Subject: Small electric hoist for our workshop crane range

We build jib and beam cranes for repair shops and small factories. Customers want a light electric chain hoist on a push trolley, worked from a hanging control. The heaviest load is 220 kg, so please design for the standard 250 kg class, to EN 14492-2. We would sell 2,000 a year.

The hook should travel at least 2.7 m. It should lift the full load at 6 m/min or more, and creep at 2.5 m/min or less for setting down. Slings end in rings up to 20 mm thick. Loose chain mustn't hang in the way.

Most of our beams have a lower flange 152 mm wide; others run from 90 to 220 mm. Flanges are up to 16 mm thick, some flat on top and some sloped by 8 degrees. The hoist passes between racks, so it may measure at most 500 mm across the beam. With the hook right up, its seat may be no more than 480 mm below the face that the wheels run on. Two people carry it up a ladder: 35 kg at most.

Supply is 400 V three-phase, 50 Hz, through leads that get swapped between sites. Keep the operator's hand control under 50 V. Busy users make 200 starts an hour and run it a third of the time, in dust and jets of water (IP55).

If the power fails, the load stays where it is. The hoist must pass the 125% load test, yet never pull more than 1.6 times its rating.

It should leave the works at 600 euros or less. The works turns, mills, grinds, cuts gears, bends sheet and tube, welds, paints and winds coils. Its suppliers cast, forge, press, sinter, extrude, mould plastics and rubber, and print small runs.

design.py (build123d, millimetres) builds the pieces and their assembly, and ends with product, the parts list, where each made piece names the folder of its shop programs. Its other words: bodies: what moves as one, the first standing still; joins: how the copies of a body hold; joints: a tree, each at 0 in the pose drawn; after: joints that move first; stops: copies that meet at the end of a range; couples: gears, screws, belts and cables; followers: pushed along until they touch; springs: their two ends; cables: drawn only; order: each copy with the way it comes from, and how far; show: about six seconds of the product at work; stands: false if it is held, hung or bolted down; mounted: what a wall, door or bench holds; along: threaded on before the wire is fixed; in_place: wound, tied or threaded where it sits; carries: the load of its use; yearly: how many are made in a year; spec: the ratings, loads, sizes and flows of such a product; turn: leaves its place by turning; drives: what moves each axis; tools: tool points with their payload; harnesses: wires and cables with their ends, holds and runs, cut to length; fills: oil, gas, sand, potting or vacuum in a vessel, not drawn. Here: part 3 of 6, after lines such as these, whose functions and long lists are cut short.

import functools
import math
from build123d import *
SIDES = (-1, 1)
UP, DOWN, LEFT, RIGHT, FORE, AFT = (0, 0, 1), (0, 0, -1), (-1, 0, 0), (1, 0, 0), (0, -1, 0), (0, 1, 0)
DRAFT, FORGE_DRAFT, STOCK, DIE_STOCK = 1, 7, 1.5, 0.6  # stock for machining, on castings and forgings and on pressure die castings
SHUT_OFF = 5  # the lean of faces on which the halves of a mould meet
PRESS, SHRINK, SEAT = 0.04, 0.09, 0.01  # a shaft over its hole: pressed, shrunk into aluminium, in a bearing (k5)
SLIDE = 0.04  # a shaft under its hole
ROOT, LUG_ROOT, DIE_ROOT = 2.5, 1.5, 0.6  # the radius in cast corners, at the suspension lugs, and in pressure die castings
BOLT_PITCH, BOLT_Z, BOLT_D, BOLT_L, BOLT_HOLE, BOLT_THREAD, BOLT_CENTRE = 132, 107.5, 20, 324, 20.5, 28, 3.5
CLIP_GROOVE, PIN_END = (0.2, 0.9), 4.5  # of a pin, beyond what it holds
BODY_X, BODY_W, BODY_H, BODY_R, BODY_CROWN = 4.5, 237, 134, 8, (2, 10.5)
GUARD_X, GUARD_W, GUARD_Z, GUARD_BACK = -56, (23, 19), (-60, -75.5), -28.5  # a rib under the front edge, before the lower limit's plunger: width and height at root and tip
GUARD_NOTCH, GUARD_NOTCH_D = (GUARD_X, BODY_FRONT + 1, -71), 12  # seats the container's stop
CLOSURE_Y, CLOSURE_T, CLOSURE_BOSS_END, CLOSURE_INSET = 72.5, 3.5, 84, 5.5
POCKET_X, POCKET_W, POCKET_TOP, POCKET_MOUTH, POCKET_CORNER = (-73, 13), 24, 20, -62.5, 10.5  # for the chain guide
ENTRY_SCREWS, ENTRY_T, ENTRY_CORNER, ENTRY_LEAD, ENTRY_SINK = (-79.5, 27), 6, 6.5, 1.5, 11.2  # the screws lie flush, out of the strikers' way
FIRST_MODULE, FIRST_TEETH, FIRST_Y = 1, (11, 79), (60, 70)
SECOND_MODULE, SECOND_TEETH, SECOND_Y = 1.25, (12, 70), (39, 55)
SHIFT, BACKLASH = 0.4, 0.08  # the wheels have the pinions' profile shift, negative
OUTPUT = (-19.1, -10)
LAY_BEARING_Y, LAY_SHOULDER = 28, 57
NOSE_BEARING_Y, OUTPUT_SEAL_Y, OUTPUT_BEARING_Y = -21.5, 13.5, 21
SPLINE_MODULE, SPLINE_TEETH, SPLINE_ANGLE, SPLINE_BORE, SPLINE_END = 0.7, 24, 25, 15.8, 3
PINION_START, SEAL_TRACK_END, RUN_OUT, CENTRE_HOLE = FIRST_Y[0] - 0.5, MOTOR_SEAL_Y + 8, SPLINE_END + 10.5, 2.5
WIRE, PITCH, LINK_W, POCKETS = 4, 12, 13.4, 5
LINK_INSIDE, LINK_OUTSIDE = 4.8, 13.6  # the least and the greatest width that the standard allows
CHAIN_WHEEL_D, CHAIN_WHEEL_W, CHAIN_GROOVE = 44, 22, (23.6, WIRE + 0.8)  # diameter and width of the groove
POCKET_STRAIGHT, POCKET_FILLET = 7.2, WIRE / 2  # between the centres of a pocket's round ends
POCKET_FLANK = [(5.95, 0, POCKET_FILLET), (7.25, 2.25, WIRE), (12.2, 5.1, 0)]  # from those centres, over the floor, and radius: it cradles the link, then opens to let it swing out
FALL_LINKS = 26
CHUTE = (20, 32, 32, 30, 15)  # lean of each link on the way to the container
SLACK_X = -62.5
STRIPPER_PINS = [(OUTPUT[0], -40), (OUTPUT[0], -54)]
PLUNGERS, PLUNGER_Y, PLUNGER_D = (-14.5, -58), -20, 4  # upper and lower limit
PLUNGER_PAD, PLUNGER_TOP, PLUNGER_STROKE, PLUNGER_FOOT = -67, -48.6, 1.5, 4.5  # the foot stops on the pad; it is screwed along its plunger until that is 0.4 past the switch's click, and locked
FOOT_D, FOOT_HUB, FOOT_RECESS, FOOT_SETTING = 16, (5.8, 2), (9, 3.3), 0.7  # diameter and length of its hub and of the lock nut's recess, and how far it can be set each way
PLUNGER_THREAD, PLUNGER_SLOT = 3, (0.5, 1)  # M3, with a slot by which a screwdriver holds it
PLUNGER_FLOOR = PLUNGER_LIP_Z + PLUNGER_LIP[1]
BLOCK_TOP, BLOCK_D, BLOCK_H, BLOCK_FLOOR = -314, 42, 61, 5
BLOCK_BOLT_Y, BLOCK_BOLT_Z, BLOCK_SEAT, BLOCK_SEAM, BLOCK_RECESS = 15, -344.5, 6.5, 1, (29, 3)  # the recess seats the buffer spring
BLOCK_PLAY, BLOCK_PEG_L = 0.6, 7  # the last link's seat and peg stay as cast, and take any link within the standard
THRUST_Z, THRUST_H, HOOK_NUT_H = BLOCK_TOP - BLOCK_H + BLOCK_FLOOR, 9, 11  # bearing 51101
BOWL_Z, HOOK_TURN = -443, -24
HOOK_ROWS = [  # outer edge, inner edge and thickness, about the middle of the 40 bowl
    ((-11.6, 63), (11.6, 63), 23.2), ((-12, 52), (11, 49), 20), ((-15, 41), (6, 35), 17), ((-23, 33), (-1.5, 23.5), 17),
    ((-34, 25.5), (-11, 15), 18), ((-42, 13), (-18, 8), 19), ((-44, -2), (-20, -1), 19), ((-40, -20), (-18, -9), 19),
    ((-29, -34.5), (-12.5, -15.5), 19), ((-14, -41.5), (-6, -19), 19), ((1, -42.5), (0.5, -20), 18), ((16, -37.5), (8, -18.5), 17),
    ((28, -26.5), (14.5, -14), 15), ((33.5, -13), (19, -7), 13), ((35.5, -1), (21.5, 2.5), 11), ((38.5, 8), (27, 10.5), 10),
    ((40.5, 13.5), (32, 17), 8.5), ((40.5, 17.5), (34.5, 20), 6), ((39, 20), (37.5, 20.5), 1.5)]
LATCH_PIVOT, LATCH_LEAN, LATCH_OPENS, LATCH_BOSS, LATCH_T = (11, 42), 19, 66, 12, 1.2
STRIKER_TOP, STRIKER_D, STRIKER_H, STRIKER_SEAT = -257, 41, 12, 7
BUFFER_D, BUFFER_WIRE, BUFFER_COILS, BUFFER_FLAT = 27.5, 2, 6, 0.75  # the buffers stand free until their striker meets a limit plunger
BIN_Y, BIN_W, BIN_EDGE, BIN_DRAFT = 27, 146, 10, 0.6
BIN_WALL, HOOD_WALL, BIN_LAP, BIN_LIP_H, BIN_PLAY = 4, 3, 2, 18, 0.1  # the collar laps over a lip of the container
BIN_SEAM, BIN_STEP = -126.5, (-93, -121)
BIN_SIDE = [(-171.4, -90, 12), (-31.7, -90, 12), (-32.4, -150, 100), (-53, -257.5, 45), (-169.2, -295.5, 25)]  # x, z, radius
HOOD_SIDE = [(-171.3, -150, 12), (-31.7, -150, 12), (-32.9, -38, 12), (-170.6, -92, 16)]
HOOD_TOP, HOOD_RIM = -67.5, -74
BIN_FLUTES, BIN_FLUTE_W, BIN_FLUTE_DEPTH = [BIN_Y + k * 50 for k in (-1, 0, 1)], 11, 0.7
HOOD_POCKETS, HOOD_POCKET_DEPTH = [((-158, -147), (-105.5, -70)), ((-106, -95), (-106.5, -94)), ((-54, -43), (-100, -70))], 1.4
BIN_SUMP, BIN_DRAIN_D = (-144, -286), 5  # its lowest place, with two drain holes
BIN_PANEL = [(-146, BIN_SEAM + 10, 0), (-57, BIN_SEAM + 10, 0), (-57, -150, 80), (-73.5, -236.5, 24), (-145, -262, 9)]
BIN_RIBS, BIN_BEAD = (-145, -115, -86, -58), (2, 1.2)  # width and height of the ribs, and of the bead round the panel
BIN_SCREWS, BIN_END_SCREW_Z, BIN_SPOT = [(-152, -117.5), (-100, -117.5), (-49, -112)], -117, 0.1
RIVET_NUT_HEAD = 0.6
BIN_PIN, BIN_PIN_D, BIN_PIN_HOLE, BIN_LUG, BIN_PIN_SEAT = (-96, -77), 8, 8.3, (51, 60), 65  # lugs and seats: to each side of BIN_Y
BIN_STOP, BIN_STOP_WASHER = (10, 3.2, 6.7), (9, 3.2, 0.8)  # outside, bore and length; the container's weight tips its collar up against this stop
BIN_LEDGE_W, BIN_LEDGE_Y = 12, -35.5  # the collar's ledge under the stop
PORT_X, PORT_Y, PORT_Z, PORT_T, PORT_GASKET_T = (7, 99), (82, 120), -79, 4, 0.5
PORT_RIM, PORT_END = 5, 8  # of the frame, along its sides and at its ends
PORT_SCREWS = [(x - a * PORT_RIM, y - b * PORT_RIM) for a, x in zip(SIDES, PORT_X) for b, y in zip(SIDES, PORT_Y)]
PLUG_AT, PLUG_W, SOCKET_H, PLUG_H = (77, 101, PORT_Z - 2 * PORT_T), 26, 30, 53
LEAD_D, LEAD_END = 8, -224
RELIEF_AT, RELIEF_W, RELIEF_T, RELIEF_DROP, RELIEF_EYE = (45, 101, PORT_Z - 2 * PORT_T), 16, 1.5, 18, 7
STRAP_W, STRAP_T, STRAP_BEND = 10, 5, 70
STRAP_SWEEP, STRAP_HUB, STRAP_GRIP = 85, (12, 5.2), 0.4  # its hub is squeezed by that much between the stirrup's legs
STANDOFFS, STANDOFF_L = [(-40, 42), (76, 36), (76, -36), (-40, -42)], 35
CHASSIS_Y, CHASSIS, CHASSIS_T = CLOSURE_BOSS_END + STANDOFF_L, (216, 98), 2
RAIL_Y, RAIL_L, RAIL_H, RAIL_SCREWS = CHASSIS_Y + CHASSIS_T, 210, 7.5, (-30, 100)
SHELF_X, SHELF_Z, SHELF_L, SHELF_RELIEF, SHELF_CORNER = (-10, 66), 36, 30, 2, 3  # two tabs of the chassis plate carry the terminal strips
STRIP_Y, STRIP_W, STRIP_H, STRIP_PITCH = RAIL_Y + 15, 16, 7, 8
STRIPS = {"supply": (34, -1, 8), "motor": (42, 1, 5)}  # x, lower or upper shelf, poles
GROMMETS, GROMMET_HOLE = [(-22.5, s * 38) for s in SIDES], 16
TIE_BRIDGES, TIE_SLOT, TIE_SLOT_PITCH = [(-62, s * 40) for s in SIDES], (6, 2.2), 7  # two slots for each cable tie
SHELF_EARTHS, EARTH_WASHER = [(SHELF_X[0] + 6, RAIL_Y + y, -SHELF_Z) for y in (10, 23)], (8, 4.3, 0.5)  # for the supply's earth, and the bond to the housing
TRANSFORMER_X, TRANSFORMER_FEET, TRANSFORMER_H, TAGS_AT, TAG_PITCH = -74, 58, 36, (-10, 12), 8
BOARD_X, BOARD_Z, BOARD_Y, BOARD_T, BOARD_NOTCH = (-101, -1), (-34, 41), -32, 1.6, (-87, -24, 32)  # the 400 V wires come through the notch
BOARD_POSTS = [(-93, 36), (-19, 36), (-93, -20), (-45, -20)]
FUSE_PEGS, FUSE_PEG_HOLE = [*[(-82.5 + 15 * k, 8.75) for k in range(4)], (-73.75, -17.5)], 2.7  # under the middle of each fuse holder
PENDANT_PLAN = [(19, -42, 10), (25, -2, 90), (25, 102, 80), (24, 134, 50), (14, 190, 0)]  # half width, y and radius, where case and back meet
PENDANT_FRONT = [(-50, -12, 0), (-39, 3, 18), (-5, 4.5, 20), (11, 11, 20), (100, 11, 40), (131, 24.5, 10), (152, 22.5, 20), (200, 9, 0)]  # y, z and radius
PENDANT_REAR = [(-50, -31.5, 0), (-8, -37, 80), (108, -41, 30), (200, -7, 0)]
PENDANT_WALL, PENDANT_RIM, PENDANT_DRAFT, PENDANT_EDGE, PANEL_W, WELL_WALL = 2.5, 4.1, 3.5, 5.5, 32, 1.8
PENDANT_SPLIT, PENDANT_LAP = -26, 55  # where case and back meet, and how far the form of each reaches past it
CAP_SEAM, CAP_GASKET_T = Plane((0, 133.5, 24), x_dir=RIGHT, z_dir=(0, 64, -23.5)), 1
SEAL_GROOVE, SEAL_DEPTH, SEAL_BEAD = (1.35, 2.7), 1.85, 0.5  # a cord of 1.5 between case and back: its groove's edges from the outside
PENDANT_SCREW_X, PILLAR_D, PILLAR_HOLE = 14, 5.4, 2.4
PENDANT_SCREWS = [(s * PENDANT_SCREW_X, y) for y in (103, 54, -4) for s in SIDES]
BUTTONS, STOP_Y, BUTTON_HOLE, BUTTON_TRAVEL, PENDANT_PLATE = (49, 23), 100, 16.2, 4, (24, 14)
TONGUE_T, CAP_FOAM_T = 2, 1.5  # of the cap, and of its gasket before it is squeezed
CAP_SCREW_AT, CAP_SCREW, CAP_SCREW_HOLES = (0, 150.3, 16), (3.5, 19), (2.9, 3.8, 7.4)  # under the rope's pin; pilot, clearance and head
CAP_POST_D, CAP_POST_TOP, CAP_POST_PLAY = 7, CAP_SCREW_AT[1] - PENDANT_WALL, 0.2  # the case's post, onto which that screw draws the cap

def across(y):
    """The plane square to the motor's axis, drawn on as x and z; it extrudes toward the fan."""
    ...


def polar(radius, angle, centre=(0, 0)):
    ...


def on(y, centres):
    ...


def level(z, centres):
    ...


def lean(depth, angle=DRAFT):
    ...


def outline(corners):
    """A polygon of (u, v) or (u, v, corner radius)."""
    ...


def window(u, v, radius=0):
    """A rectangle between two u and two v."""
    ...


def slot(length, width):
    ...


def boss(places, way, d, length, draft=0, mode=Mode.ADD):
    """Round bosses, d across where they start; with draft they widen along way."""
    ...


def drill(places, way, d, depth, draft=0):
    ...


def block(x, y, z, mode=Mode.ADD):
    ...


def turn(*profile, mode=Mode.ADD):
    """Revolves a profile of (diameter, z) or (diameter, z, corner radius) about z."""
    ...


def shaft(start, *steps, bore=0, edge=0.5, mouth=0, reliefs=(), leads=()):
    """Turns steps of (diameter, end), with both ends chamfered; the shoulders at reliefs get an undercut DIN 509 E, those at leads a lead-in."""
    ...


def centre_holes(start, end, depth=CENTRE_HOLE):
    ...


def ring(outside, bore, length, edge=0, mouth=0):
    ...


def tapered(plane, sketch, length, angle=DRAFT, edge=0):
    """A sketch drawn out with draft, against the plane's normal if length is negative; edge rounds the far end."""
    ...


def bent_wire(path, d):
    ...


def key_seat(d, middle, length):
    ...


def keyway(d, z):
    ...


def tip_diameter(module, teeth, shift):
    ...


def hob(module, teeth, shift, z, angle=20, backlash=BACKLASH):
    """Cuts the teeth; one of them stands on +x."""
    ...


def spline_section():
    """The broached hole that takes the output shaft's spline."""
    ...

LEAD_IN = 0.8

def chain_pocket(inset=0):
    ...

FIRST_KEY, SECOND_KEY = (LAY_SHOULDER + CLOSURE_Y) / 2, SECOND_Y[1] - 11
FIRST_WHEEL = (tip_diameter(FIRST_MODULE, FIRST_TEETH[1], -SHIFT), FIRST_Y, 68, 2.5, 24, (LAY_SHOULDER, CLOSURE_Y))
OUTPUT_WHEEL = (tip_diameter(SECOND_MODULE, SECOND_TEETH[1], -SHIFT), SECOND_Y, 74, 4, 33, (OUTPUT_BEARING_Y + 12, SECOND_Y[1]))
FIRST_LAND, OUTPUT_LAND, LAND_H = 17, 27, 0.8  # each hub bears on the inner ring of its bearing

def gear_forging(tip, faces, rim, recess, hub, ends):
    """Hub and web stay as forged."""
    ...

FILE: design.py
def gear_blank(wheel, bore):
    tip, (near, far), rim, _, hub, (start, end) = wheel
    web, edge = (rim + hub) / 2, 0.4
    add(gear_forging(*wheel))
    turn((bore, start + edge), (bore + 2 * edge, start), (web, start), (web + 1, near), (tip - 2 * edge, near), (tip, near + edge),
         (tip, far - edge), (tip - 2 * edge, far), (web + 1, far), (web, end), (bore + 2 * edge, end), (bore, end - edge), mode=Mode.INTERSECT)


def make_first_wheel():
    with BuildPart() as part:
        gear_blank(FIRST_WHEEL, 12)
        add(Pos(0, 0, CLOSURE_Y - LAND_H) * ring(2 * FIRST_LAND, FIRST_LAND, LAND_H), mode=Mode.SUBTRACT)
        keyway(12, FIRST_WHEEL[-1])
        hob(FIRST_MODULE, FIRST_TEETH[1], -SHIFT, FIRST_Y)
    return part.part


def make_pinion_shaft():
    shoulder = LAY_BEARING_Y + 8
    with BuildPart() as part:
        shaft(LAY_BEARING_Y, (12 + SEAT, shoulder), (16.5, shoulder + 1), (tip_diameter(SECOND_MODULE, SECOND_TEETH[0], SHIFT), LAY_SHOULDER), (12 + SEAT, CLOSURE_Y + 8),
              reliefs=(shoulder, LAY_SHOULDER))
        centre_holes(LAY_BEARING_Y, CLOSURE_Y + 8)
        hob(SECOND_MODULE, SECOND_TEETH[0], SHIFT, (shoulder, LAY_SHOULDER))
        key_seat(12, FIRST_KEY, 14)
    return part.part


def make_output_wheel():
    hub = OUTPUT_WHEEL[-1]
    with BuildPart() as part:
        gear_blank(OUTPUT_WHEEL, 20)
        add(Pos(0, 0, hub[0]) * ring(2 * OUTPUT_LAND, OUTPUT_LAND, LAND_H), mode=Mode.SUBTRACT)
        keyway(20, hub)
        hob(SECOND_MODULE, SECOND_TEETH[1], -SHIFT, SECOND_Y)
    return part.part


def make_output_shaft():
    """Grooves DIN 471 at both ends, and seats for bearings 6001 and 6004."""
    nose, start, end = NOSE_BEARING_Y, -CHAIN_WHEEL_W / 2, SECOND_Y[1]
    with BuildPart() as part:
        shaft(nose - 3, (12 - SLIDE, nose - 1.1), (11.5, nose), (12 + SEAT, start), (tip_diameter(SPLINE_MODULE, SPLINE_TEETH, 0), RUN_OUT),
              (20 + SEAT, end), (19, end + 1.3), (20 - SLIDE, end + 3), reliefs=(start,), leads=(start,))
        turn((20, SPLINE_END), (15, SPLINE_END, 1), (15, RUN_OUT, 1), (20, RUN_OUT), mode=Mode.SUBTRACT)  # the hob runs out here
        centre_holes(nose - 3, end + 3)
        hob(SPLINE_MODULE, SPLINE_TEETH, 0, (start, SPLINE_END + 1), SPLINE_ANGLE, SLIDE)
        key_seat(20, SECOND_KEY, 20)
    return part.part


SEAL_SLEEVE = (25, 20 + SEAT - PRESS / 2, OUTPUT_BEARING_Y - CHAIN_WHEEL_W / 2)  # outside, bore and length


def make_seal_sleeve():
    """The output seal runs on it, and it holds the chain wheel off the bearing."""
    return ring(*SEAL_SLEEVE, LEAD_IN, 0.4)


# ---------------------------------------------------------------- Chain drive

FLAT_SPAN, EDGE_SPAN = PITCH + WIRE, PITCH - WIRE  # between the joints of a link that lies in a pocket, and of one on edge
POCKET_R = math.sqrt(OUTPUT[0] ** 2 + (EDGE_SPAN / 2) ** 2 - (FLAT_SPAN / 2) ** 2)  # to the middle of a pocketed link
POCKET_FLOOR = POCKET_R - WIRE / 2 - 0.05


def pocket_section():
    """Half of it, from its middle."""
    return outline([(0, 0, 0), *POCKET_FLANK, (POCKET_FLANK[-1][0], 2 * WIRE, 0), (0, 2 * WIRE, 0)])


def chain_wheel_blank(stock=0):
    half, (groove, narrow) = CHAIN_WHEEL_W / 2 + stock, CHAIN_GROOVE
    with BuildPart() as part:
        shaft(-half, (CHAIN_WHEEL_D, -narrow / 2), (groove, narrow / 2), (CHAIN_WHEEL_D, half), bore=SPLINE_BORE, edge=0.5 + stock, mouth=1.5 + stock)
    return part.part


def make_chain_wheel():
    """Five formed pockets for chain EN 818-7 4 x 12, and a groove for the links on edge; its two sides are ground."""
    with BuildPart() as pocket:
        end = Plane.XZ.offset(-POCKET_STRAIGHT / 2)
        extrude(end * pocket_section(), amount=POCKET_STRAIGHT / 2)
        mirror(about=Plane.YZ)
        revolve(end * pocket_section(), Axis(end.origin, UP), 180)
        mirror(about=Plane.XZ)
    with BuildPart() as part:
        add(chain_wheel_blank())
        with PolarLocations(POCKET_FLOOR, POCKETS, 180 / POCKETS):
            add(pocket.part, rotation=(0, 90, 0), mode=Mode.SUBTRACT)
        extrude(spline_section(), amount=CHAIN_WHEEL_W / 2, both=True, mode=Mode.SUBTRACT)
    return part.part


def make_wheel_spacer():
    return ring(20, 12.1, -CHAIN_WHEEL_W / 2 - NOSE_BEARING_Y - 8)


def chute_joints():
    """The slack strand's joints, from the last pocket to the outlet."""
    joints = [(OUTPUT[0] - POCKET_R, OUTPUT[1] - FLAT_SPAN / 2)]
    for k, angle in enumerate(CHUTE):
        joints.append(polar((FLAT_SPAN if k % 2 else EDGE_SPAN) - 0.05, 270 - angle, joints[-1]))
    return joints


def chain_ways(width):
    """Both strands' channels, from the wheel downward."""
    joints = chute_joints()
    with BuildSketch() as flat:
        with BuildLine():
            Polyline((joints[0][0] - 0.5, OUTPUT[1]), joints[0], joints[1], joints[4], (SLACK_X, POCKET_MOUTH - 8))
            offset(amount=width / 2 + 0.4)
        make_face()
        with Locations((-0.4, (OUTPUT[1] + POCKET_MOUTH - 8) / 2)):
            SlotCenterToCenter(OUTPUT[1] - POCKET_MOUTH + 8, width + 0.4, rotation=90)
    return flat.sketch


def stripper_outline(play=0):
    x, z = OUTPUT
    return outline([(x - 3 - play, z - 12.3, 1), (x + 8 + play, z - 9.5, 0.6), (x + 9 + play, POCKET_MOUTH - 5 * play), (x - 8 - play, POCKET_MOUTH - 5 * play), (x - 8 - play, z - 20, 3)])


GUIDE_T, GUIDE_WALL, GUIDE_PLAY = POCKET_W / 2 - 0.1, 2.6, 0.15
GUIDE_WAYS = ((LINK_W + 1.2, WIRE / 2 + 0.6), (WIRE + 2, LINK_W / 2 + 0.7))  # width and depth, for the links on edge and for those that lie flat
GUIDE_BORE, GUIDE_TRACK, GUIDE_RIBS = CHAIN_WHEEL_D + 1, 54, (-60, (1, -19))
GUIDE_MOUTHS, GUIDE_FLARE_L = (-0.4, SLACK_X + 2), 4  # where the channels flare out toward the entry plate


def guide_outline(inset):
    return window((POCKET_X[0] + inset, POCKET_X[1] - inset), (POCKET_MOUTH + inset - GUIDE_PLAY, POCKET_TOP - inset), 1)


def guide_mouth(x, z, half, depth, angle):
    """A section through half a channel."""
    return Plane.XZ.offset(-z) * outline([(x - half - lean(depth, angle), 0), (x + half + lean(depth, angle), 0), (x + half, depth), (x - half, depth)])


@functools.cache
def guide_ways():
    """The room for wheel, chain and stripper in one half of the guide."""
    (wide, shallow), (narrow, deep) = GUIDE_WAYS
    with BuildPart() as part:
        boss([(*OUTPUT, GUIDE_T)], DOWN, GUIDE_BORE, GUIDE_T, DRAFT)
        boss([(*OUTPUT, shallow)], DOWN, GUIDE_TRACK, shallow, DRAFT)
        add(tapered(Plane.XY, chain_ways(wide), shallow))
        add(tapered(Plane.XY, chain_ways(narrow + 2 * lean(deep)), deep))
        for x in GUIDE_MOUTHS:
            for width, depth in GUIDE_WAYS:
                loft([guide_mouth(x, POCKET_MOUTH + rise, width / 2 + flare, depth + flare, angle) for rise, flare, angle in ((-2, ENTRY_LEAD + 1, SHUT_OFF), (GUIDE_FLARE_L, -0.5, DRAFT))])
        add(tapered(Plane.XY, stripper_outline(0.2), WIRE / 2))
        boss(level(GUIDE_T, STRIPPER_PINS), DOWN, 4.05, GUIDE_T, DRAFT / 2)
        split(bisect_by=Plane((0, POCKET_MOUTH, GUIDE_T), z_dir=(0, *polar(1, -SHUT_OFF))))  # the mould's halves meet on this slope, just outside the mouths
    return part.part


def guide_pockets(way, wheel, *solid):
    """What can be cored out behind a channel of that width, between the ribs."""
    x, zs = GUIDE_RIBS
    with BuildSketch() as flat:
        add(guide_outline(GUIDE_WALL + GUIDE_PLAY))
        for shape in (chain_ways(way + 2 * GUIDE_WALL), window((x - 1, x + 1), (-70, 30)), *[window((-80, OUTPUT[0]), (z - 1, z + 1)) for z in zs], *solid):
            add(shape, mode=Mode.SUBTRACT)
        with Locations(OUTPUT):
            Circle(wheel / 2 + GUIDE_WALL, mode=Mode.SUBTRACT)
    return Sketch([face for face in flat.faces() if face.area > 45])


def guide_half():
    """z = 0 is where the halves meet."""
    (wide, shallow), (narrow, _) = GUIDE_WAYS
    x, floor = OUTPUT[0], shallow + GUIDE_WALL
    with BuildPart() as part:
        add(tapered(Plane.XY, guide_outline(GUIDE_PLAY), GUIDE_T, DRAFT / 2))
        extrude(Plane.XZ * chain_pocket(0.1), amount=-POCKET_MOUTH + 1, both=True, mode=Mode.INTERSECT)
        add(guide_ways(), mode=Mode.SUBTRACT)
        add(tapered(Plane.XY.offset(floor), guide_pockets(narrow, GUIDE_BORE, window((x - 1.2, x + 1.2), (-70, -20)), *[Pos(pin) * Face(Wire.make_circle(3.8)) for pin in STRIPPER_PINS]), GUIDE_T - floor, -DRAFT), mode=Mode.SUBTRACT)
        add(tapered(Plane.XY.offset(floor), guide_pockets(wide, GUIDE_TRACK, window((x - 11, x + 12), (-70, -20))), GUIDE_WALL - floor), mode=Mode.SUBTRACT)
    return part.part


def make_front_chain_guide():
    return guide_half()


def make_rear_chain_guide():
    with BuildPart() as part:
        mirror(guide_half(), about=Plane.XY)
    return part.part


def make_stripper():
    with BuildPart() as part:
        extrude(stripper_outline(), amount=WIRE)
        drill([(*OUTPUT, 0)], UP, CHAIN_GROOVE[0] + 1, WIRE)
        drill(level(0, STRIPPER_PINS), UP, 4, WIRE)
    return part.part


def chain_cross(long, wide):
    """The cross-shaped hole that a chain passes."""
    with BuildSketch() as flat:
        SlotOverall(long, wide)
        SlotOverall(long, wide, rotation=90)
    return flat.sketch


# Each strand's cross in the entry plate: its place, and the room that it leaves for the strand's lean
ENTRY_CROSSES, ENTRY_CROSS, ENTRY_CROSS_CORNER = ((0, 0), (SLACK_X + 1, 1.2)), (LINK_W + 1, WIRE + 1), 2.2


def entry_outline():
    return window((ENTRY_SCREWS[0] - ENTRY_CORNER, ENTRY_SCREWS[1] + ENTRY_CORNER), (0.3 - POCKET_W / 2, POCKET_W / 2 - 0.3), ENTRY_CORNER)


def entry_crosses():
    long, wide = ENTRY_CROSS
    with BuildSketch() as flat:
        for x, room in ENTRY_CROSSES:
            with Locations((x, 0)):
                Rectangle(long + room, wide)
                Rectangle(wide + room, long)
        fillet(flat.vertices(), ENTRY_CROSS_CORNER)
    return flat.sketch


def make_entry_plate():
    """Its crosses are narrower than the guide's channels, so that a side pull bears on steel."""
    with BuildPart() as part:
        extrude(entry_outline(), amount=ENTRY_T)
        extrude(entry_crosses(), amount=ENTRY_T, mode=Mode.SUBTRACT)
        chamfer([edge for face in part.faces().filter_by(Plane.XY) for hole in face.inner_wires() for edge in hole.edges()], ENTRY_LEAD)
        with Locations(*[Plane((x, 0, 0), z_dir=DOWN) for x in ENTRY_SCREWS]):
            CounterSinkHole(2.75, ENTRY_SINK / 2, counter_sink_angle=90)
    return part.part


PLUNGER_THREAD_Z, FOOT_NUT_Z = (FOOT_SETTING - PLUNGER_FOOT, FOOT_HUB[1] + FOOT_SETTING + 0.8), FOOT_RECESS[1] - PLUNGER_FOOT


def make_limit_plunger(slotted=True):
    """z = 0 is the face of its foot that stops on the housing."""
    groove, top = (z - PLUNGER_PAD + PLUNGER_STROKE for z in (PLUNGER_FLOOR, PLUNGER_TOP))
    (start, shoulder), (width, depth) = PLUNGER_THREAD_Z, PLUNGER_SLOT
    with BuildPart() as part:
        shaft(start, (PLUNGER_THREAD, shoulder), (PLUNGER_D - SLIDE, groove), (3.2, groove + 0.65), (PLUNGER_D - SLIDE, top), edge=0.3, leads=(shoulder,))
        if slotted:
            block((-PLUNGER_D, PLUNGER_D), (-width / 2, width / 2), (start, start + depth), Mode.SUBTRACT)
    return part.part


def make_plunger_foot():
    """z = 0 is the face that stops on the housing."""
    with BuildPart() as part:
        shaft(-PLUNGER_FOOT, (FOOT_D, 0), FOOT_HUB, bore=PLUNGER_THREAD, edge=0.3)
        drill([(0, 0, -PLUNGER_FOOT)], UP, *FOOT_RECESS)
    return part.part


@functools.cache
def chain_link():
    """It lies in the xz plane, its length along z."""
    r = (LINK_W - WIRE) / 2
    side = FLAT_SPAN / 2 - r
    with BuildPart() as link:
        with BuildLine(Plane.XZ) as path:
            Line((-r, -side), (-r, side))
            ThreePointArc((-r, side), (0, side + r), (r, side))
            Line((r, side), (r, -side))
            ThreePointArc((r, -side), (0, -side - r), (-r, -side))
        bent_wire(path.wire(), WIRE - 0.04)
    return link.solid()


def link_between(start, end, normal):
    start, end = Vector(start), Vector(end)
    return chain_link().moved(Plane((start + end) / 2, x_dir=Vector(normal).cross(end - start), z_dir=end - start).location)


FALL_TOP = OUTPUT[1] - 2 * PITCH  # the middle of the fall's first link
END_LINK_Z = FALL_TOP - (FALL_LINKS - 1) * PITCH
COILS_AT, COIL_RADII, COILS = (-105, BIN_Y, -136), (41, 50), (9, 13.4, 0.33)  # turns, rise, and the slope of the container's floor
END_STOP_AT = (-106.5, BIN_Y + 15, -248)  # it lies on the floor, inside the coils


def make_load_chain():
    """The fall, from under the wheel to the hook block."""
    return Part([chain_link().moved(Location((0, 0, -k * PITCH), (0, 0, 90 * (k % 2)))) for k in range(FALL_LINKS)])


def make_slack_chain():
    """The rest of the same chain: over the wheel, down the chute and into the container, where it lies in coils."""
    radius, half = math.hypot(OUTPUT[0], EDGE_SPAN / 2), math.degrees(math.atan2(EDGE_SPAN / 2, -OUTPUT[0]))
    joints = [(0, OUTPUT[1] - EDGE_SPAN / 2 - FLAT_SPAN)]
    joints += [polar(radius, k * 360 / POCKETS + s * half, OUTPUT) for k in range(3) for s in SIDES] + chute_joints()
    for span in (FLAT_SPAN, EDGE_SPAN, FLAT_SPAN):
        joints.append(polar(span, 270, joints[-1]))
    joints = [Vector(x, 0, z) for x, z in joints]
    links = [link_between(a, b, AFT if k % 2 else (b - a).cross(Vector(AFT))) for k, (a, b) in enumerate(zip(joints, joints[1:]))]
    (x, y, z), (turns, rise, slope), stop = COILS_AT, COILS, Vector(END_STOP_AT)
    (long, wide), rounds = COIL_RADII, [(*polar(1, 30 * k), rise * k / 12) for k in range(12 * turns)]
    rounds += [(*polar(1, 30 * k), rise * turns - k * k / 8) for k in range(9)]  # the last turn rises to the end stop
    coils = [(x + long * u, y + wide * v, z + slope * long * u - drop) for u, v, drop in rounds]
    ends = joints[-1] + Vector(UP) * (WIRE / 2 - 0.3), stop + Vector(FORE) * (4.5 * PITCH - 0.3)
    path = Edge.make_spline([ends[0], *map(Vector, coils), ends[1]], tangents=[Vector(DOWN), Vector(AFT)], scale=False)
    count = 2 * round(path.length / (PITCH - 0.6) / 2) + 1
    stations = path.positions([k / count for k in range(count + 1)])
    for k, (a, b) in enumerate(zip(stations, stations[1:])):
        along = (b - a).normalized()
        side = Vector(RIGHT) if k < 3 else along.cross(Vector(UP))
        links.append(link_between(a, b, side if k % 2 else side.cross(along)))
    links += [link_between(stop + Vector(AFT) * (k - 0.5) * PITCH, stop + Vector(AFT) * (k + 0.5) * PITCH, UP if k % 2 else RIGHT) for k in range(-4, 2)]
    return Part(links)


END_STOP_L, END_STOP_FLANGE, END_STOP_EAR = PITCH + 2 * WIRE, 3.5, 4.5


def end_stop_seat():
    """The room for one link and the ends of its neighbours."""
    with BuildPart() as part:
        add(tapered(Plane.YZ, window((-LINK_W / 2 - 0.3, LINK_W / 2 + 0.3), (-END_STOP_L, END_STOP_L)), WIRE / 2 + 0.15, 3 * DRAFT))
        for s in SIDES:
            add(tapered(Plane.YZ, window((-WIRE / 2 - 0.5, WIRE / 2 + 0.5), (s * (PITCH / 2 - WIRE - 0.3), s * END_STOP_L), 2.2), LINK_W / 2 + 0.3, 2 * DRAFT))
    return part.part


def make_end_stop_half():
    """Two of these close round the last links of the slack end, and their flange carries its buffer."""
    half, ear = END_STOP_L / 2, BLOCK_BOLT_Y + END_STOP_EAR
    with BuildPart() as part:
        add(tapered(Plane.YZ, window((-STRIKER_D, STRIKER_D), (-half, END_STOP_FLANGE - half)), STRIKER_D))
        Cylinder(STRIKER_D / 2, 2 * END_STOP_L, mode=Mode.INTERSECT)
        add(tapered(Plane.YZ, window((-half, half), (1 - half, half), 3), half, 2 * DRAFT, 2.5))
        fillet(part.edges(Select.NEW).filter_by_position(Axis.X, 0.1, half + 1), DIE_ROOT)
        add(tapered(Plane.YZ, outline([(-ear, 1 - half), (ear, 1 - half), (ear, END_STOP_EAR, END_STOP_EAR), (-ear, END_STOP_EAR, END_STOP_EAR)]), BLOCK_SEAT, 2 * DRAFT))
        add(end_stop_seat(), mode=Mode.SUBTRACT)
        drill([(0, s * BLOCK_BOLT_Y, 0) for s in SIDES], RIGHT, 5.3, BLOCK_SEAT, -2 * DRAFT)
    return part.part


# ---------------------------------------------------------------- Hook


THRUST_SEAT, SHANK_HOLE, BLOCK_BOLT_HOLE = (26.2, 3), 13, 5.3
BLOCK_BOLTS = [(0, s * BLOCK_BOLT_Y, BLOCK_BOLT_Z - BLOCK_TOP) for s in SIDES]

def make_block_half():
    """z = 0 is its top; the halves meet on x = 0 and trap the last link, the thrust bearing and the hook nut."""
    link, bolt, thrust = (z - BLOCK_TOP for z in (END_LINK_Z, BLOCK_BOLT_Z, THRUST_Z))
    (seat, rim), (recess, sunk), nut = THRUST_SEAT, BLOCK_RECESS, thrust + THRUST_H + 0.5
    with BuildPart() as part:
        grooves = [point for z in (-8, -13.5, -45.5, -51) for point in ((BLOCK_D, z + 1.2), (BLOCK_D - 1.4, z), (BLOCK_D, z - 1.2))]
        turn((0, -sunk), (recess, -sunk, 0.8), (recess, 0, 0.8), (BLOCK_D, 0, 4), *grooves, (BLOCK_D, -BLOCK_H, 5), (SHANK_HOLE, -BLOCK_H), (SHANK_HOLE, thrust), (seat, thrust), (seat, thrust + rim), (27, thrust + rim),
             (27, nut, 0.8), (22, nut), (22, nut + HOOK_NUT_H, 0.8), (0, nut + HOOK_NUT_H))
        split(bisect_by=Plane.YZ)
        edge = [(0, BLOCK_D / 2 - BLOCK_SEAM), (BLOCK_D, 1.5 * BLOCK_D - BLOCK_SEAM)]  # the seam is bevelled
        extrude(outline(edge + [(x, -y) for x, y in reversed(edge)]), amount=-BLOCK_H, mode=Mode.INTERSECT)
        with BuildSketch(Plane.YZ):  # the last link's seat, round the peg that bears on it
            with Locations((0, link), (0, link + 2 * PITCH)):
                SlotOverall(PITCH + 2 * WIRE + BLOCK_PLAY, LINK_OUTSIDE + BLOCK_PLAY, rotation=90)
            with Locations((0, link - (PITCH - BLOCK_PEG_L) / 2)):
                SlotOverall(BLOCK_PEG_L, LINK_INSIDE - BLOCK_PLAY, rotation=90, mode=Mode.SUBTRACT)
        extrude(amount=WIRE / 2 + 0.3, mode=Mode.SUBTRACT)
        extrude(Plane.YZ * window((-WIRE / 2 - 0.3, WIRE / 2 + 0.3), (link + 1.5, 5), 2), amount=LINK_W / 2 + 0.4, mode=Mode.SUBTRACT)
        drill(BLOCK_BOLTS, RIGHT, BLOCK_BOLT_HOLE, BLOCK_D)
        drill([(BLOCK_SEAT, y, z) for _, y, z in BLOCK_BOLTS], RIGHT, 13, BLOCK_D)
        extrude(Plane.YZ.offset(BLOCK_D / 2 - 1.5) * window((-10, 10), (bolt - 12, bolt + 14), 1.5), amount=2, mode=Mode.SUBTRACT)  # flat for the load mark
    return part.part


def hook_section(outer, inner, thick):
    outer, inner = Vector(outer[0], 0, outer[1]), Vector(inner[0], 0, inner[1])
    half = (inner - outer) / 2
    fuller = lambda v: math.copysign(abs(v) ** 0.8, v)
    points = [outer + half + half * fuller(u) + Vector(0, thick / 2 * fuller(v), 0) for u, v in (polar(1, 30 * k) for k in range(12))]
    return Face(Wire([Edge.make_spline(points, periodic=True, parameters=list(range(13)))]))


HOOK_SHOULDER, HOOK_NUT_Z, HOOK_SHANK, HOOK_JOURNAL, HOOK_COLLAR = BLOCK_TOP - BLOCK_H - 2 - BOWL_Z, THRUST_Z + THRUST_H - BOWL_Z, 12, 11.85, 25
HOOK_NUT_D, HOOK_NUT_SLOT, HOOK_PIN_Z = 21, (3.2, 4.8), HOOK_NUT_Z + HOOK_NUT_H - 3  # width and depth of the nut's slots
LATCH_SPOT, SPRING_SLOT = 20, ((LATCH_PIVOT[0] + 11.2, LATCH_PIVOT[1] - 3), 32, 4)  # the slot for the latch's spring: centre, diameter and width of its cutter


def hook_forging():
    x, z = LATCH_PIVOT
    shoulder, top, shank = HOOK_SHOULDER + STOCK, HOOK_NUT_Z + HOOK_NUT_H + STOCK, HOOK_SHANK + 2 * STOCK
    with BuildPart() as part:
        loft([hook_section(*row) for row in HOOK_ROWS])
        turn((0, 52), (19, 52), (HOOK_COLLAR - 0.5, 61, 12), (HOOK_COLLAR, shoulder, 1.5), (shank, shoulder + 1, 3), (shank, top, 1.5), (0, top + 1))
        for s in SIDES:
            add(tapered(across(0), Pos(x - 5, z) * slot(22.2, 12.2), s * (LATCH_BOSS / 2 + 1), FORGE_DRAFT - 2))
    return part.part


def make_hook():
    """About the middle of its bowl; the shank is M12."""
    (x, z), top, (centre, cutter, width) = LATCH_PIVOT, HOOK_NUT_Z + HOOK_NUT_H, SPRING_SLOT
    with BuildPart() as part:
        add(hook_forging())
        turn((30, HOOK_SHOULDER), (HOOK_SHANK, HOOK_SHOULDER, 1), (HOOK_SHANK, HOOK_SHOULDER + 2), (HOOK_JOURNAL, HOOK_SHOULDER + 2), (HOOK_JOURNAL, HOOK_NUT_Z), (HOOK_SHANK, HOOK_NUT_Z),
             (HOOK_SHANK, top - 1), (HOOK_SHANK - 2, top), (0, top), (0, top + 5), (30, top + 5), mode=Mode.SUBTRACT)
        for s in SIDES:
            drill([(x, s * LATCH_BOSS / 2, z)], (0, s, 0), LATCH_SPOT, 8)
        drill(on(-width / 2, [centre]), AFT, cutter, width)
        drill([(x, -LATCH_BOSS / 2, z)], AFT, 4.1, LATCH_BOSS)
        drill([(0, -HOOK_SHANK / 2, HOOK_PIN_Z)], AFT, 3, HOOK_SHANK)
    return part.part


def make_hook_nut():
    """M12, castellated: a slot meets the shank's pin at every quarter turn."""
    width, depth = HOOK_NUT_SLOT
    with BuildPart() as part:
        shaft(0, (HOOK_NUT_D, HOOK_NUT_H), bore=HOOK_SHANK)
        with BuildSketch(Plane.XY.offset(HOOK_NUT_H)):
            add(chain_cross(2 * HOOK_NUT_D, width))
        extrude(amount=-depth, mode=Mode.SUBTRACT)
    return part.part


LATCH_BACK, LATCH_TOP, LATCH_L = 8, 5, 33  # from its pivot to the outside of its back, up to the back's end, and down to where it meets the hook's tip
LATCH_W = LATCH_BOSS + 0.4 + 2 * LATCH_T


def latch_side():
    bend = LATCH_BACK - 2 * LATCH_T
    with BuildSketch() as flat:
        Circle(7.5)
        add(outline([(0, LATCH_TOP), (LATCH_BACK + 1, LATCH_TOP), (LATCH_BACK + 1, -LATCH_L), (bend, -LATCH_L), (bend, -LATCH_L - 5, 1), (3, -LATCH_L - 5, 1), (3, -11, 8), (-2, -6)]))
        Circle(2.15, mode=Mode.SUBTRACT)
    return flat.sketch


def make_latch():
    """A sheet channel that hangs down from its pivot."""
    half, inside = LATCH_W / 2, LATCH_W / 2 - LATCH_T
    with BuildPart() as part:
        channel = [(-10, -half), (LATCH_BACK, -half, 2 * LATCH_T), (LATCH_BACK, half, 2 * LATCH_T), (-10, half), (-10, inside),
                   (LATCH_BACK - LATCH_T, inside, LATCH_T), (LATCH_BACK - LATCH_T, -inside, LATCH_T), (-10, -inside)]
        extrude(outline(channel), amount=40, both=True)
        extrude(Plane.XZ * latch_side(), amount=LATCH_W, both=True, mode=Mode.INTERSECT)
    return part.part


def make_striker():
    """z = 0 is its top; the skirt grips the buffer spring."""
    with BuildPart() as part:
        turn((0, 0), (STRIKER_D, 0), (STRIKER_D, -3), (35, -3), (34.4, -STRIKER_H), (BUFFER_D + 0.3, -STRIKER_H), (BUFFER_D, -STRIKER_SEAT - 2), (BUFFER_D, -STRIKER_SEAT),
             (BUFFER_D - 0.2, -3), (0, -3))
        with PolarLocations(BUFFER_D / 2 - 0.5, 8):  # ribs that seat the spring
            add(tapered(Plane.XY.offset(-3), slot(6, 2), 3 - STRIKER_SEAT))
        extrude(chain_cross(LINK_W + 1, WIRE + 1), amount=-STRIKER_H, mode=Mode.SUBTRACT)
        drill(level(0, [polar(STRIKER_D / 2 + 5, 20 + 90 * k) for k in range(4)]), DOWN, 16, 3)
    return part.part


# ---------------------------------------------------------------- Chain container


def bin_body(side, width, way, inset=0, edge=BIN_EDGE):
    """A side outline, drawn out across the container; it narrows from the seam, upward (way 1) or downward."""
    half = lambda z: width / 2 - inset - way * (z - BIN_SEAM) * lean(1, BIN_DRAFT)
    with BuildPart() as part:
        with BuildSketch(across(BIN_Y)):
            add(outline(side))
            if inset:
                offset(amount=-inset)
        extrude(amount=width, both=True)
        extrude(Plane.YZ * outline([(BIN_Y + s * half(z), z) for s, z in ((-1, -320), (1, -320), (1, 0), (-1, 0))]), amount=-200, mode=Mode.INTERSECT)
        if edge:
            flanks = part.faces().sort_by(Axis.Y)
            fillet(flanks[0].edges() + flanks[-1].edges(), edge - inset)
    return part.part


def above_seam(rise=0):
    x, z = BIN_STEP
    with BuildPart() as part:
        extrude(across(BIN_Y) * Pos(0, rise) * outline([(-220, BIN_SEAM), (x - 3, BIN_SEAM), (x + 3, z), (20, z), (20, 0), (-220, 0)]), amount=BIN_W, both=True)
    return part.part


def flutes(core):
    """Three shallow flutes round the container's back and floor; they widen from the seam."""
    half = lambda z: BIN_FLUTE_W / 2 + lean(z - BIN_SEAM, BIN_DRAFT)
    with BuildPart() as bands:
        for y in BIN_FLUTES:
            extrude(Plane.YZ.offset(-60) * outline([(y + s * half(z), z) for s in SIDES for z in (-320, BIN_SEAM, 0)[::s]]), amount=-140)
        add(core, mode=Mode.SUBTRACT)
    return bands.part


def hood_flank(z):
    """Half the collar's width."""
    return BIN_W / 2 - lean(z - BIN_SEAM, BIN_DRAFT)


def hood_back(z):
    (low_x, low_z, _), (high_x, high_z, _) = HOOD_SIDE[0], HOOD_SIDE[-1]
    return low_x + (high_x - low_x) * (z - low_z) / (high_z - low_z)


def bin_fasteners():
    """For each screw: the seat of its head, the way out, and how far under the seat the head of its rivet nut bears."""
    grip = BIN_LAP - BIN_SPOT + RIVET_NUT_HEAD
    flanks = [((x, BIN_Y + s * (hood_flank(z) - BIN_SPOT), z), (0, s, 0), grip) for s in SIDES for x, z in BIN_SCREWS]
    return flanks + [((hood_back(BIN_END_SCREW_Z) + BIN_FLUTE_DEPTH + BIN_SPOT, y, BIN_END_SCREW_Z), LEFT, grip - BIN_FLUTE_DEPTH) for y in BIN_FLUTES]


def make_container():
    body = functools.partial(bin_body, BIN_SIDE, BIN_W, -1)
    with BuildPart() as bead:
        add(bin_body(BIN_PANEL, BIN_W + 2 * BIN_BEAD[1], -1, edge=0))
        add(bin_body(BIN_PANEL, BIN_W + 20, -1, BIN_BEAD[0], 0), mode=Mode.SUBTRACT)
    with BuildPart() as lip:
        add(bin_body(HOOD_SIDE, BIN_W, 1, BIN_LAP + BIN_PLAY))
        add(above_seam(-1), mode=Mode.INTERSECT)
        add(above_seam(BIN_LIP_H), mode=Mode.SUBTRACT)
    with BuildPart() as part:
        add(body())
        add(flutes(body(BIN_FLUTE_DEPTH)), mode=Mode.SUBTRACT)
        add(bead.part)
        add(above_seam(), mode=Mode.SUBTRACT)
        add(lip.part)
        add(body(BIN_WALL), mode=Mode.SUBTRACT)
        drill([(BIN_SUMP[0], BIN_Y + s * 25, BIN_SUMP[1] - 2) for s in SIDES], UP, BIN_DRAIN_D, 2 * BIN_WALL, DRAFT)
        for seat, way, grip in bin_fasteners():
            drill([seat], -Vector(way), 7, 2 * BIN_WALL)
            drill([seat], -Vector(way), 8.5, grip)
    return part.part


def hood_room():
    """The room under the collar's roof, less the two cheeks that take the pin."""
    x, z = BIN_PIN
    gap = BIN_LUG[1] + 0.9
    with BuildPart() as room:
        add(bin_body(HOOD_SIDE, BIN_W, 1, BIN_LAP))
        add(above_seam(BIN_LIP_H + 0.3), mode=Mode.SUBTRACT)
        add(bin_body(HOOD_SIDE, BIN_W, 1, HOOD_WALL))
        add(tapered(Plane.XY.offset(z - 12), window((x - 12.5, x + 20), (BIN_Y - gap - 1, BIN_Y + gap + 1)), 40))
        for s in SIDES:
            add(tapered(Plane.XY.offset(z - 15), window((x - 13, x + 16), (BIN_Y + s * gap, BIN_Y + s * BIN_W)), 45, -DRAFT), mode=Mode.SUBTRACT)
    return room.part


def over_hood():
    x = BIN_PIN[0]
    with BuildPart() as part:
        extrude(across(BIN_Y) * outline([(-220, HOOD_TOP), (x + 9, HOOD_TOP), (x + 12, HOOD_RIM), (20, HOOD_RIM), (20, 0), (-220, 0)]), amount=BIN_W, both=True)
    return part.part


def hood_ledge():
    """It reaches from the collar's front wall under the stop."""
    top = GUARD_NOTCH[2] - BIN_STOP[0] / 2
    wall, (left, right) = BIN_Y - hood_flank(top) + BIN_LAP, (GUARD_X + s * BIN_LEDGE_W / 2 for s in SIDES)
    return tapered(Plane.XY.offset(top), outline([(left, wall), (right, wall), (right, BIN_LEDGE_Y, 2), (left, BIN_LEDGE_Y, 2)]), -HOOD_WALL, SHUT_OFF)


def make_container_collar():
    body = functools.partial(bin_body, HOOD_SIDE, BIN_W, 1)
    x, z = BIN_PIN
    with BuildPart() as part:
        add(body())
        add(flutes(body(BIN_FLUTE_DEPTH)), mode=Mode.SUBTRACT)
        for y in BIN_FLUTES:  # a pocket over each screw
            sill = HOOD_POCKETS[0][1][0]
            add(tapered(Plane.XY.offset(sill), window((-180, hood_back(sill) + HOOD_POCKET_DEPTH), (y - 3, y + 3)), 20, -DRAFT), mode=Mode.SUBTRACT)
        for s in SIDES:
            face = BIN_Y + s * BIN_W / 2
            for rib in BIN_RIBS:
                block((rib - BIN_BEAD[0] / 2, rib + BIN_BEAD[0] / 2), (face - s, face + s * BIN_BEAD[1]), (BIN_SEAM, -99.5))
            for u, v in HOOD_POCKETS:
                block(u, (face - s * HOOD_POCKET_DEPTH, face + s), v, Mode.SUBTRACT)
            add(tapered(across(BIN_Y + s * BIN_PIN_SEAT), window((x - 10, x + 13), (z - 12, 0), 3), -s * 10, -DRAFT), mode=Mode.SUBTRACT)
        add(above_seam(), mode=Mode.INTERSECT)
        add(hood_room(), mode=Mode.SUBTRACT)
        add(over_hood(), mode=Mode.SUBTRACT)
        add(hood_ledge())
        drill([(x, BIN_Y - BIN_W / 2, z)], AFT, BIN_PIN_HOLE, BIN_W)
        for seat, way, grip in bin_fasteners():
            drill([seat], -Vector(way), 5.5, grip)
            drill([seat], way, 10, 2)
    return part.part


def make_container_stop():
    return ring(*BIN_STOP, 0.4)


def make_container_pin():
    """Bright bar, with a groove for a spring clip at each end."""
    near, far, end = (BIN_PIN_SEAT + size for size in (*CLIP_GROOVE, PIN_END))
    with BuildPart() as part:
        shaft(-end, (BIN_PIN_D, -far), (BIN_PIN_D - 2, -near), (BIN_PIN_D, near), (BIN_PIN_D - 2, far), (BIN_PIN_D, end), edge=0.7)
        centre_holes(-end, end, BOLT_CENTRE)
    return part.part


# ---------------------------------------------------------------- Supply and controls

SOCKET_SCREWS = [(PLUG_AT[0] + s * 8.5, PLUG_AT[1] + s * 8.5) for s in SIDES]


def port_opening():
    return window((PORT_X[0] + PORT_END, PORT_X[1] - PORT_END), (PORT_Y[0] + PORT_RIM, PORT_Y[1] - PORT_RIM), PORT_END)


def port_frame(thickness):
    with BuildPart() as part:
        extrude(window(PORT_X, PORT_Y, 3), amount=thickness)
        extrude(port_opening(), amount=thickness, mode=Mode.SUBTRACT)
        drill(level(0, PORT_SCREWS), UP, 4.3, thickness)
    return part.part


def make_connector_frame():
    return port_frame(PORT_T - 2 * PORT_GASKET_T)


@functools.cache
def make_connector_gasket():
    """On each face of the frame."""
    return port_frame(PORT_GASKET_T)


def make_connector_plate():
    with BuildPart() as part:
        extrude(window(PORT_X, PORT_Y, 3), amount=PORT_T)
        drill(level(0, PORT_SCREWS), UP, 4.3, PORT_T)
        drill(level(0, [PLUG_AT[:2]]), UP, 14, PORT_T)
        drill(level(0, SOCKET_SCREWS), UP, 3.4, PORT_T)
        drill(level(0, [RELIEF_AT[:2]]), UP, 4, PORT_T)  # M4
    return part.part


def make_relief_bracket():
    """A stirrup under the connector plate, for the strap that takes the pull of the mains lead."""
    half, t, drop = RELIEF_W / 2, RELIEF_T, RELIEF_DROP + RELIEF_EYE
    with BuildPart() as part:
        stirrup = [(-half, -drop), (-half, 0, 2 * t), (half, 0, 2 * t), (half, -drop), (half - t, -drop), (half - t, -t, t), (t - half, -t, t), (t - half, -drop)]
        extrude(across(0) * outline(stirrup), amount=RELIEF_EYE, both=True)
        fillet(part.edges().filter_by(Axis.X).group_by(Axis.Z)[0], RELIEF_EYE - 0.5)
        drill([(-half, 0, -RELIEF_DROP)], RIGHT, 5.3, RELIEF_W)
        drill([(0, 0, 0)], DOWN, 4.3, t)
    return part.part


def make_relief_strap():
    """It curves from its hub toward the rear; the lead is looped through its eye when the hoist is installed."""
    with BuildPart() as part:
        with BuildSketch() as band:
            with BuildLine() as spine:
                CenterArc((STRAP_BEND, 0), STRAP_BEND, 180, STRAP_SWEEP)
            SlotArc(spine.edge(), STRAP_T)
            for centre, (outside, bore) in ((spine.line @ 0, STRAP_HUB), (spine.line @ 1, (LEAD_D + 8, LEAD_D))):  # hub and eye
                with Locations(centre):
                    Circle(outside / 2)
                    Circle(bore / 2, mode=Mode.SUBTRACT)
            fillet(band.edges().sort_by(SortBy.LENGTH)[-2:].vertices(), STRAP_T)
        extrude(amount=STRAP_W / 2, both=True)
        with BuildSketch():
            Circle(STRAP_HUB[0] / 2)
            Circle(STRAP_HUB[1] / 2, mode=Mode.SUBTRACT)
        extrude(amount=(RELIEF_W + STRAP_GRIP) / 2 - RELIEF_T, both=True)
    return part.part


RAIL_HOLES, TRANSFORMER_HOLES = [(x, 0) for x in RAIL_SCREWS], [(TRANSFORMER_X, s * TRANSFORMER_FEET / 2) for s in SIDES]


def strip_feet(poles):
    """A terminal strip is screwed down in its two outermost gaps."""
    return [s * (poles / 2 - 1) * STRIP_PITCH for s in SIDES]


def shelf_holes():
    """Mouths, way and thread of the tapped holes in the shelves."""
    strips = [([(x + foot, side * SHELF_Z, RAIL_Y - STRIP_Y) for foot in strip_feet(poles)], (0, -side, 0), 3) for x, side, poles in STRIPS.values()]
    return [*strips, ([(x, z, RAIL_Y - y) for x, y, z in SHELF_EARTHS], AFT, 4)]


def make_chassis_plate():
    """The rail lies on z = 0; the shelves are bent toward it, so that the terminals can be reached with the rear cover off."""
    (left, right), t, inside = SHELF_X, CHASSIS_T, SHELF_Z - CHASSIS_T
    with BuildPart() as part:
        with BuildSketch() as flat:
            with Locations((BODY_X, 0)):
                Rectangle(*CHASSIS)
            chamfer(flat.vertices(), 16)
            for s in SIDES:
                add(window((left - SHELF_RELIEF, right + SHELF_RELIEF), (s * (inside - t - SHELF_RELIEF), s * BODY_H)), mode=Mode.SUBTRACT)
            fillet([v for v in flat.vertices() if abs(v.Y) > inside - t], SHELF_CORNER)
            with Locations(*TIE_BRIDGES), GridLocations(0, TIE_SLOT_PITCH, 1, 2):
                SlotOverall(*TIE_SLOT, mode=Mode.SUBTRACT)
        extrude(amount=t)
        channel = [(inside, 0, t), (inside, -SHELF_L, 0), (SHELF_Z, -SHELF_L, 0), (SHELF_Z, t, 2 * t)]
        extrude(Plane.YZ.offset(left) * outline(channel + [(-y, z, r) for y, z, r in reversed(channel)]), amount=right - left)
        fillet(part.edges().filter_by(Axis.Y).group_by(Axis.Z)[0], SHELF_CORNER)
        drill(level(0, STANDOFFS), UP, 5.5, t)
        drill(level(0, GROMMETS), UP, GROMMET_HOLE, t)
        drill(level(0, RAIL_HOLES + TRANSFORMER_HOLES), UP, 4, t)
        for mouths, way, d in shelf_holes():
            drill(mouths, way, d, t)
    return part.part


def board_outline():
    (left, right), (low, high), (start, end, floor) = BOARD_X, BOARD_Z, BOARD_NOTCH
    return outline([(x, z, 2) for x, z in ((left, low), (right, low), (right, high), (end, high), (end, floor), (start, floor), (start, high), (left, high))])


def make_control_board():
    """Fuses, brake rectifier with its transistor, 24 V bridge, and the sockets of the limit and thermal switches."""
    with BuildPart() as part:
        extrude(board_outline(), amount=BOARD_T)
        drill(level(0, BOARD_POSTS), UP, 3.2, BOARD_T)
        drill(level(0, FUSE_PEGS), UP, FUSE_PEG_HOLE, BOARD_T)
    return part.part


# ---------------------------------------------------------------- Pendant


def pendant_plan(inset=0):
    with BuildSketch() as flat:
        add(outline(PENDANT_PLAN + [(-x, y, r) for x, y, r in reversed(PENDANT_PLAN)]))
        if inset:
            offset(amount=-inset)
    return flat.sketch


def pendant_face(profile, way, rim, wall, angle):
    """The plan, drawn out with draft to the front (way 1) or the rear profile, and rounded there."""
    seam = Plane((0, 0, PENDANT_SPLIT), z_dir=(0, 0, way))
    with BuildSketch() as side:
        add(outline([*profile, *[(y, -2 * way * PENDANT_LAP) for y, *_ in (profile[-1], profile[0])]]))
        if wall:
            offset(amount=-wall)
    on_profile = lambda edge: all(side.wire().distance_to(((edge @ t).Y, (edge @ t).Z)) < 0.01 for t in (0.2, 0.8))
    with BuildPart() as part:
        extrude(Plane.XY.offset(PENDANT_SPLIT - PENDANT_LAP) * pendant_plan(rim), amount=2 * PENDANT_LAP)
        draft(part.faces() - part.faces().filter_by(Plane.XY), seam, angle)
        extrude(Plane.YZ * side.sketch, amount=PANEL_W, both=True, mode=Mode.INTERSECT)
        fillet((part.edges() - part.edges().filter_by(Axis.X)).filter_by(on_profile), PENDANT_EDGE - wall)
    return part.part


@functools.cache
def pendant_body(inside=False):
    """Case, back and cap as one, or the room in them; it is widest where case and back meet."""
    sizes = (PENDANT_RIM, PENDANT_WALL) if inside else (0, 0)
    with BuildPart() as part:
        add(pendant_face(PENDANT_FRONT, 1, *sizes, 1.5 * DRAFT if inside else PENDANT_DRAFT))
        add(pendant_face(PENDANT_REAR, -1, *sizes, 1.5 * DRAFT), mode=Mode.INTERSECT)
    return part.part


def panel_well(grow=0, floor=0):
    """The well that keeps the buttons from being knocked."""
    half = PANEL_W / 2 + grow
    with BuildPart() as part:
        loft([Plane.XY.offset(-floor) * window((0.5 - half, half - 0.5), (-9 - grow, 115 + grow), 4 + grow),
              Plane.XY.offset(26) * window((-half - 0.2, half + 0.2), (-17 - grow, 129 + grow), 5 + grow)])
        fillet(part.edges().group_by(Axis.Z)[0], 1 + grow)
    return part.part


def seal_band(z, height, play=0):
    """A strip that follows the rim of the case."""
    band = pendant_plan(SEAL_GROOVE[0] + play) - pendant_plan(SEAL_GROOVE[1] - play)
    with BuildPart() as part:
        extrude(Plane.XY.offset(z) * band, amount=height, dir=UP)
        split(bisect_by=CAP_SEAM, keep=Keep.BOTTOM)
    return part.part


def cap_post(grow=0, top=CAP_POST_TOP):
    """It stands on the end wall of the well, and reaches up into a socket of the cap."""
    with BuildPart() as part:
        boss([(0, top, CAP_SCREW_AT[2])], FORE, CAP_POST_D + grow, top - STOP_Y, 0.6)
        add(panel_well(1, 1), mode=Mode.SUBTRACT)
    return part.part


def make_pendant_case():
    with BuildPart() as pillars:
        for k, (x, y) in enumerate(PENDANT_SCREWS):  # tied to the wall; the upper two stand on the cap's tongues
            foot = PENDANT_SPLIT + TONGUE_T * (k < 2)
            boss([(x, y, foot)], UP, PILLAR_D, 1 - foot, 0.6)
            add(tapered(Plane.XY.offset(foot + 1), window((x, 2 * x), (y - 0.75, y + 0.75)), 45, -0.6))
    with BuildPart() as post:
        add(cap_post())
        drill([(0, CAP_POST_TOP, CAP_SCREW_AT[2])], FORE, CAP_SCREW_HOLES[0], CAP_SCREW[1] + 2, 0.5)
    with BuildPart() as room:
        add(pendant_body(True))
        add([panel_well(WELL_WALL, PENDANT_WALL), pillars.part], mode=Mode.SUBTRACT)
    with BuildPart() as part:
        add(pendant_body())
        add(panel_well(), mode=Mode.SUBTRACT)
        fillet(part.edges(Select.NEW), 1)
        add(room.part, mode=Mode.SUBTRACT)
        split(bisect_by=CAP_SEAM, keep=Keep.BOTTOM)
        split(bisect_by=Plane.XY.offset(PENDANT_SPLIT))
        add(seal_band(PENDANT_SPLIT, SEAL_DEPTH), mode=Mode.SUBTRACT)
        drill([(0, y, 0) for y in (*BUTTONS, STOP_Y)], DOWN, BUTTON_HOLE, PENDANT_WALL)
        drill(level(PENDANT_SPLIT, PENDANT_SCREWS), UP, PILLAR_HOLE, 12, 0.6)
        add(post.part)
    return part.part


def round_screws(d):
    """The four lower screws sit in notches that open to the sides."""
    with BuildSketch() as flat:
        with Locations(*PENDANT_SCREWS[:2]):
            Circle(d / 2)
        with Locations(*[(1.5 * x, y) for x, y in PENDANT_SCREWS[2:]]):
            SlotCenterToCenter(PENDANT_SCREW_X, d)
    return flat.sketch
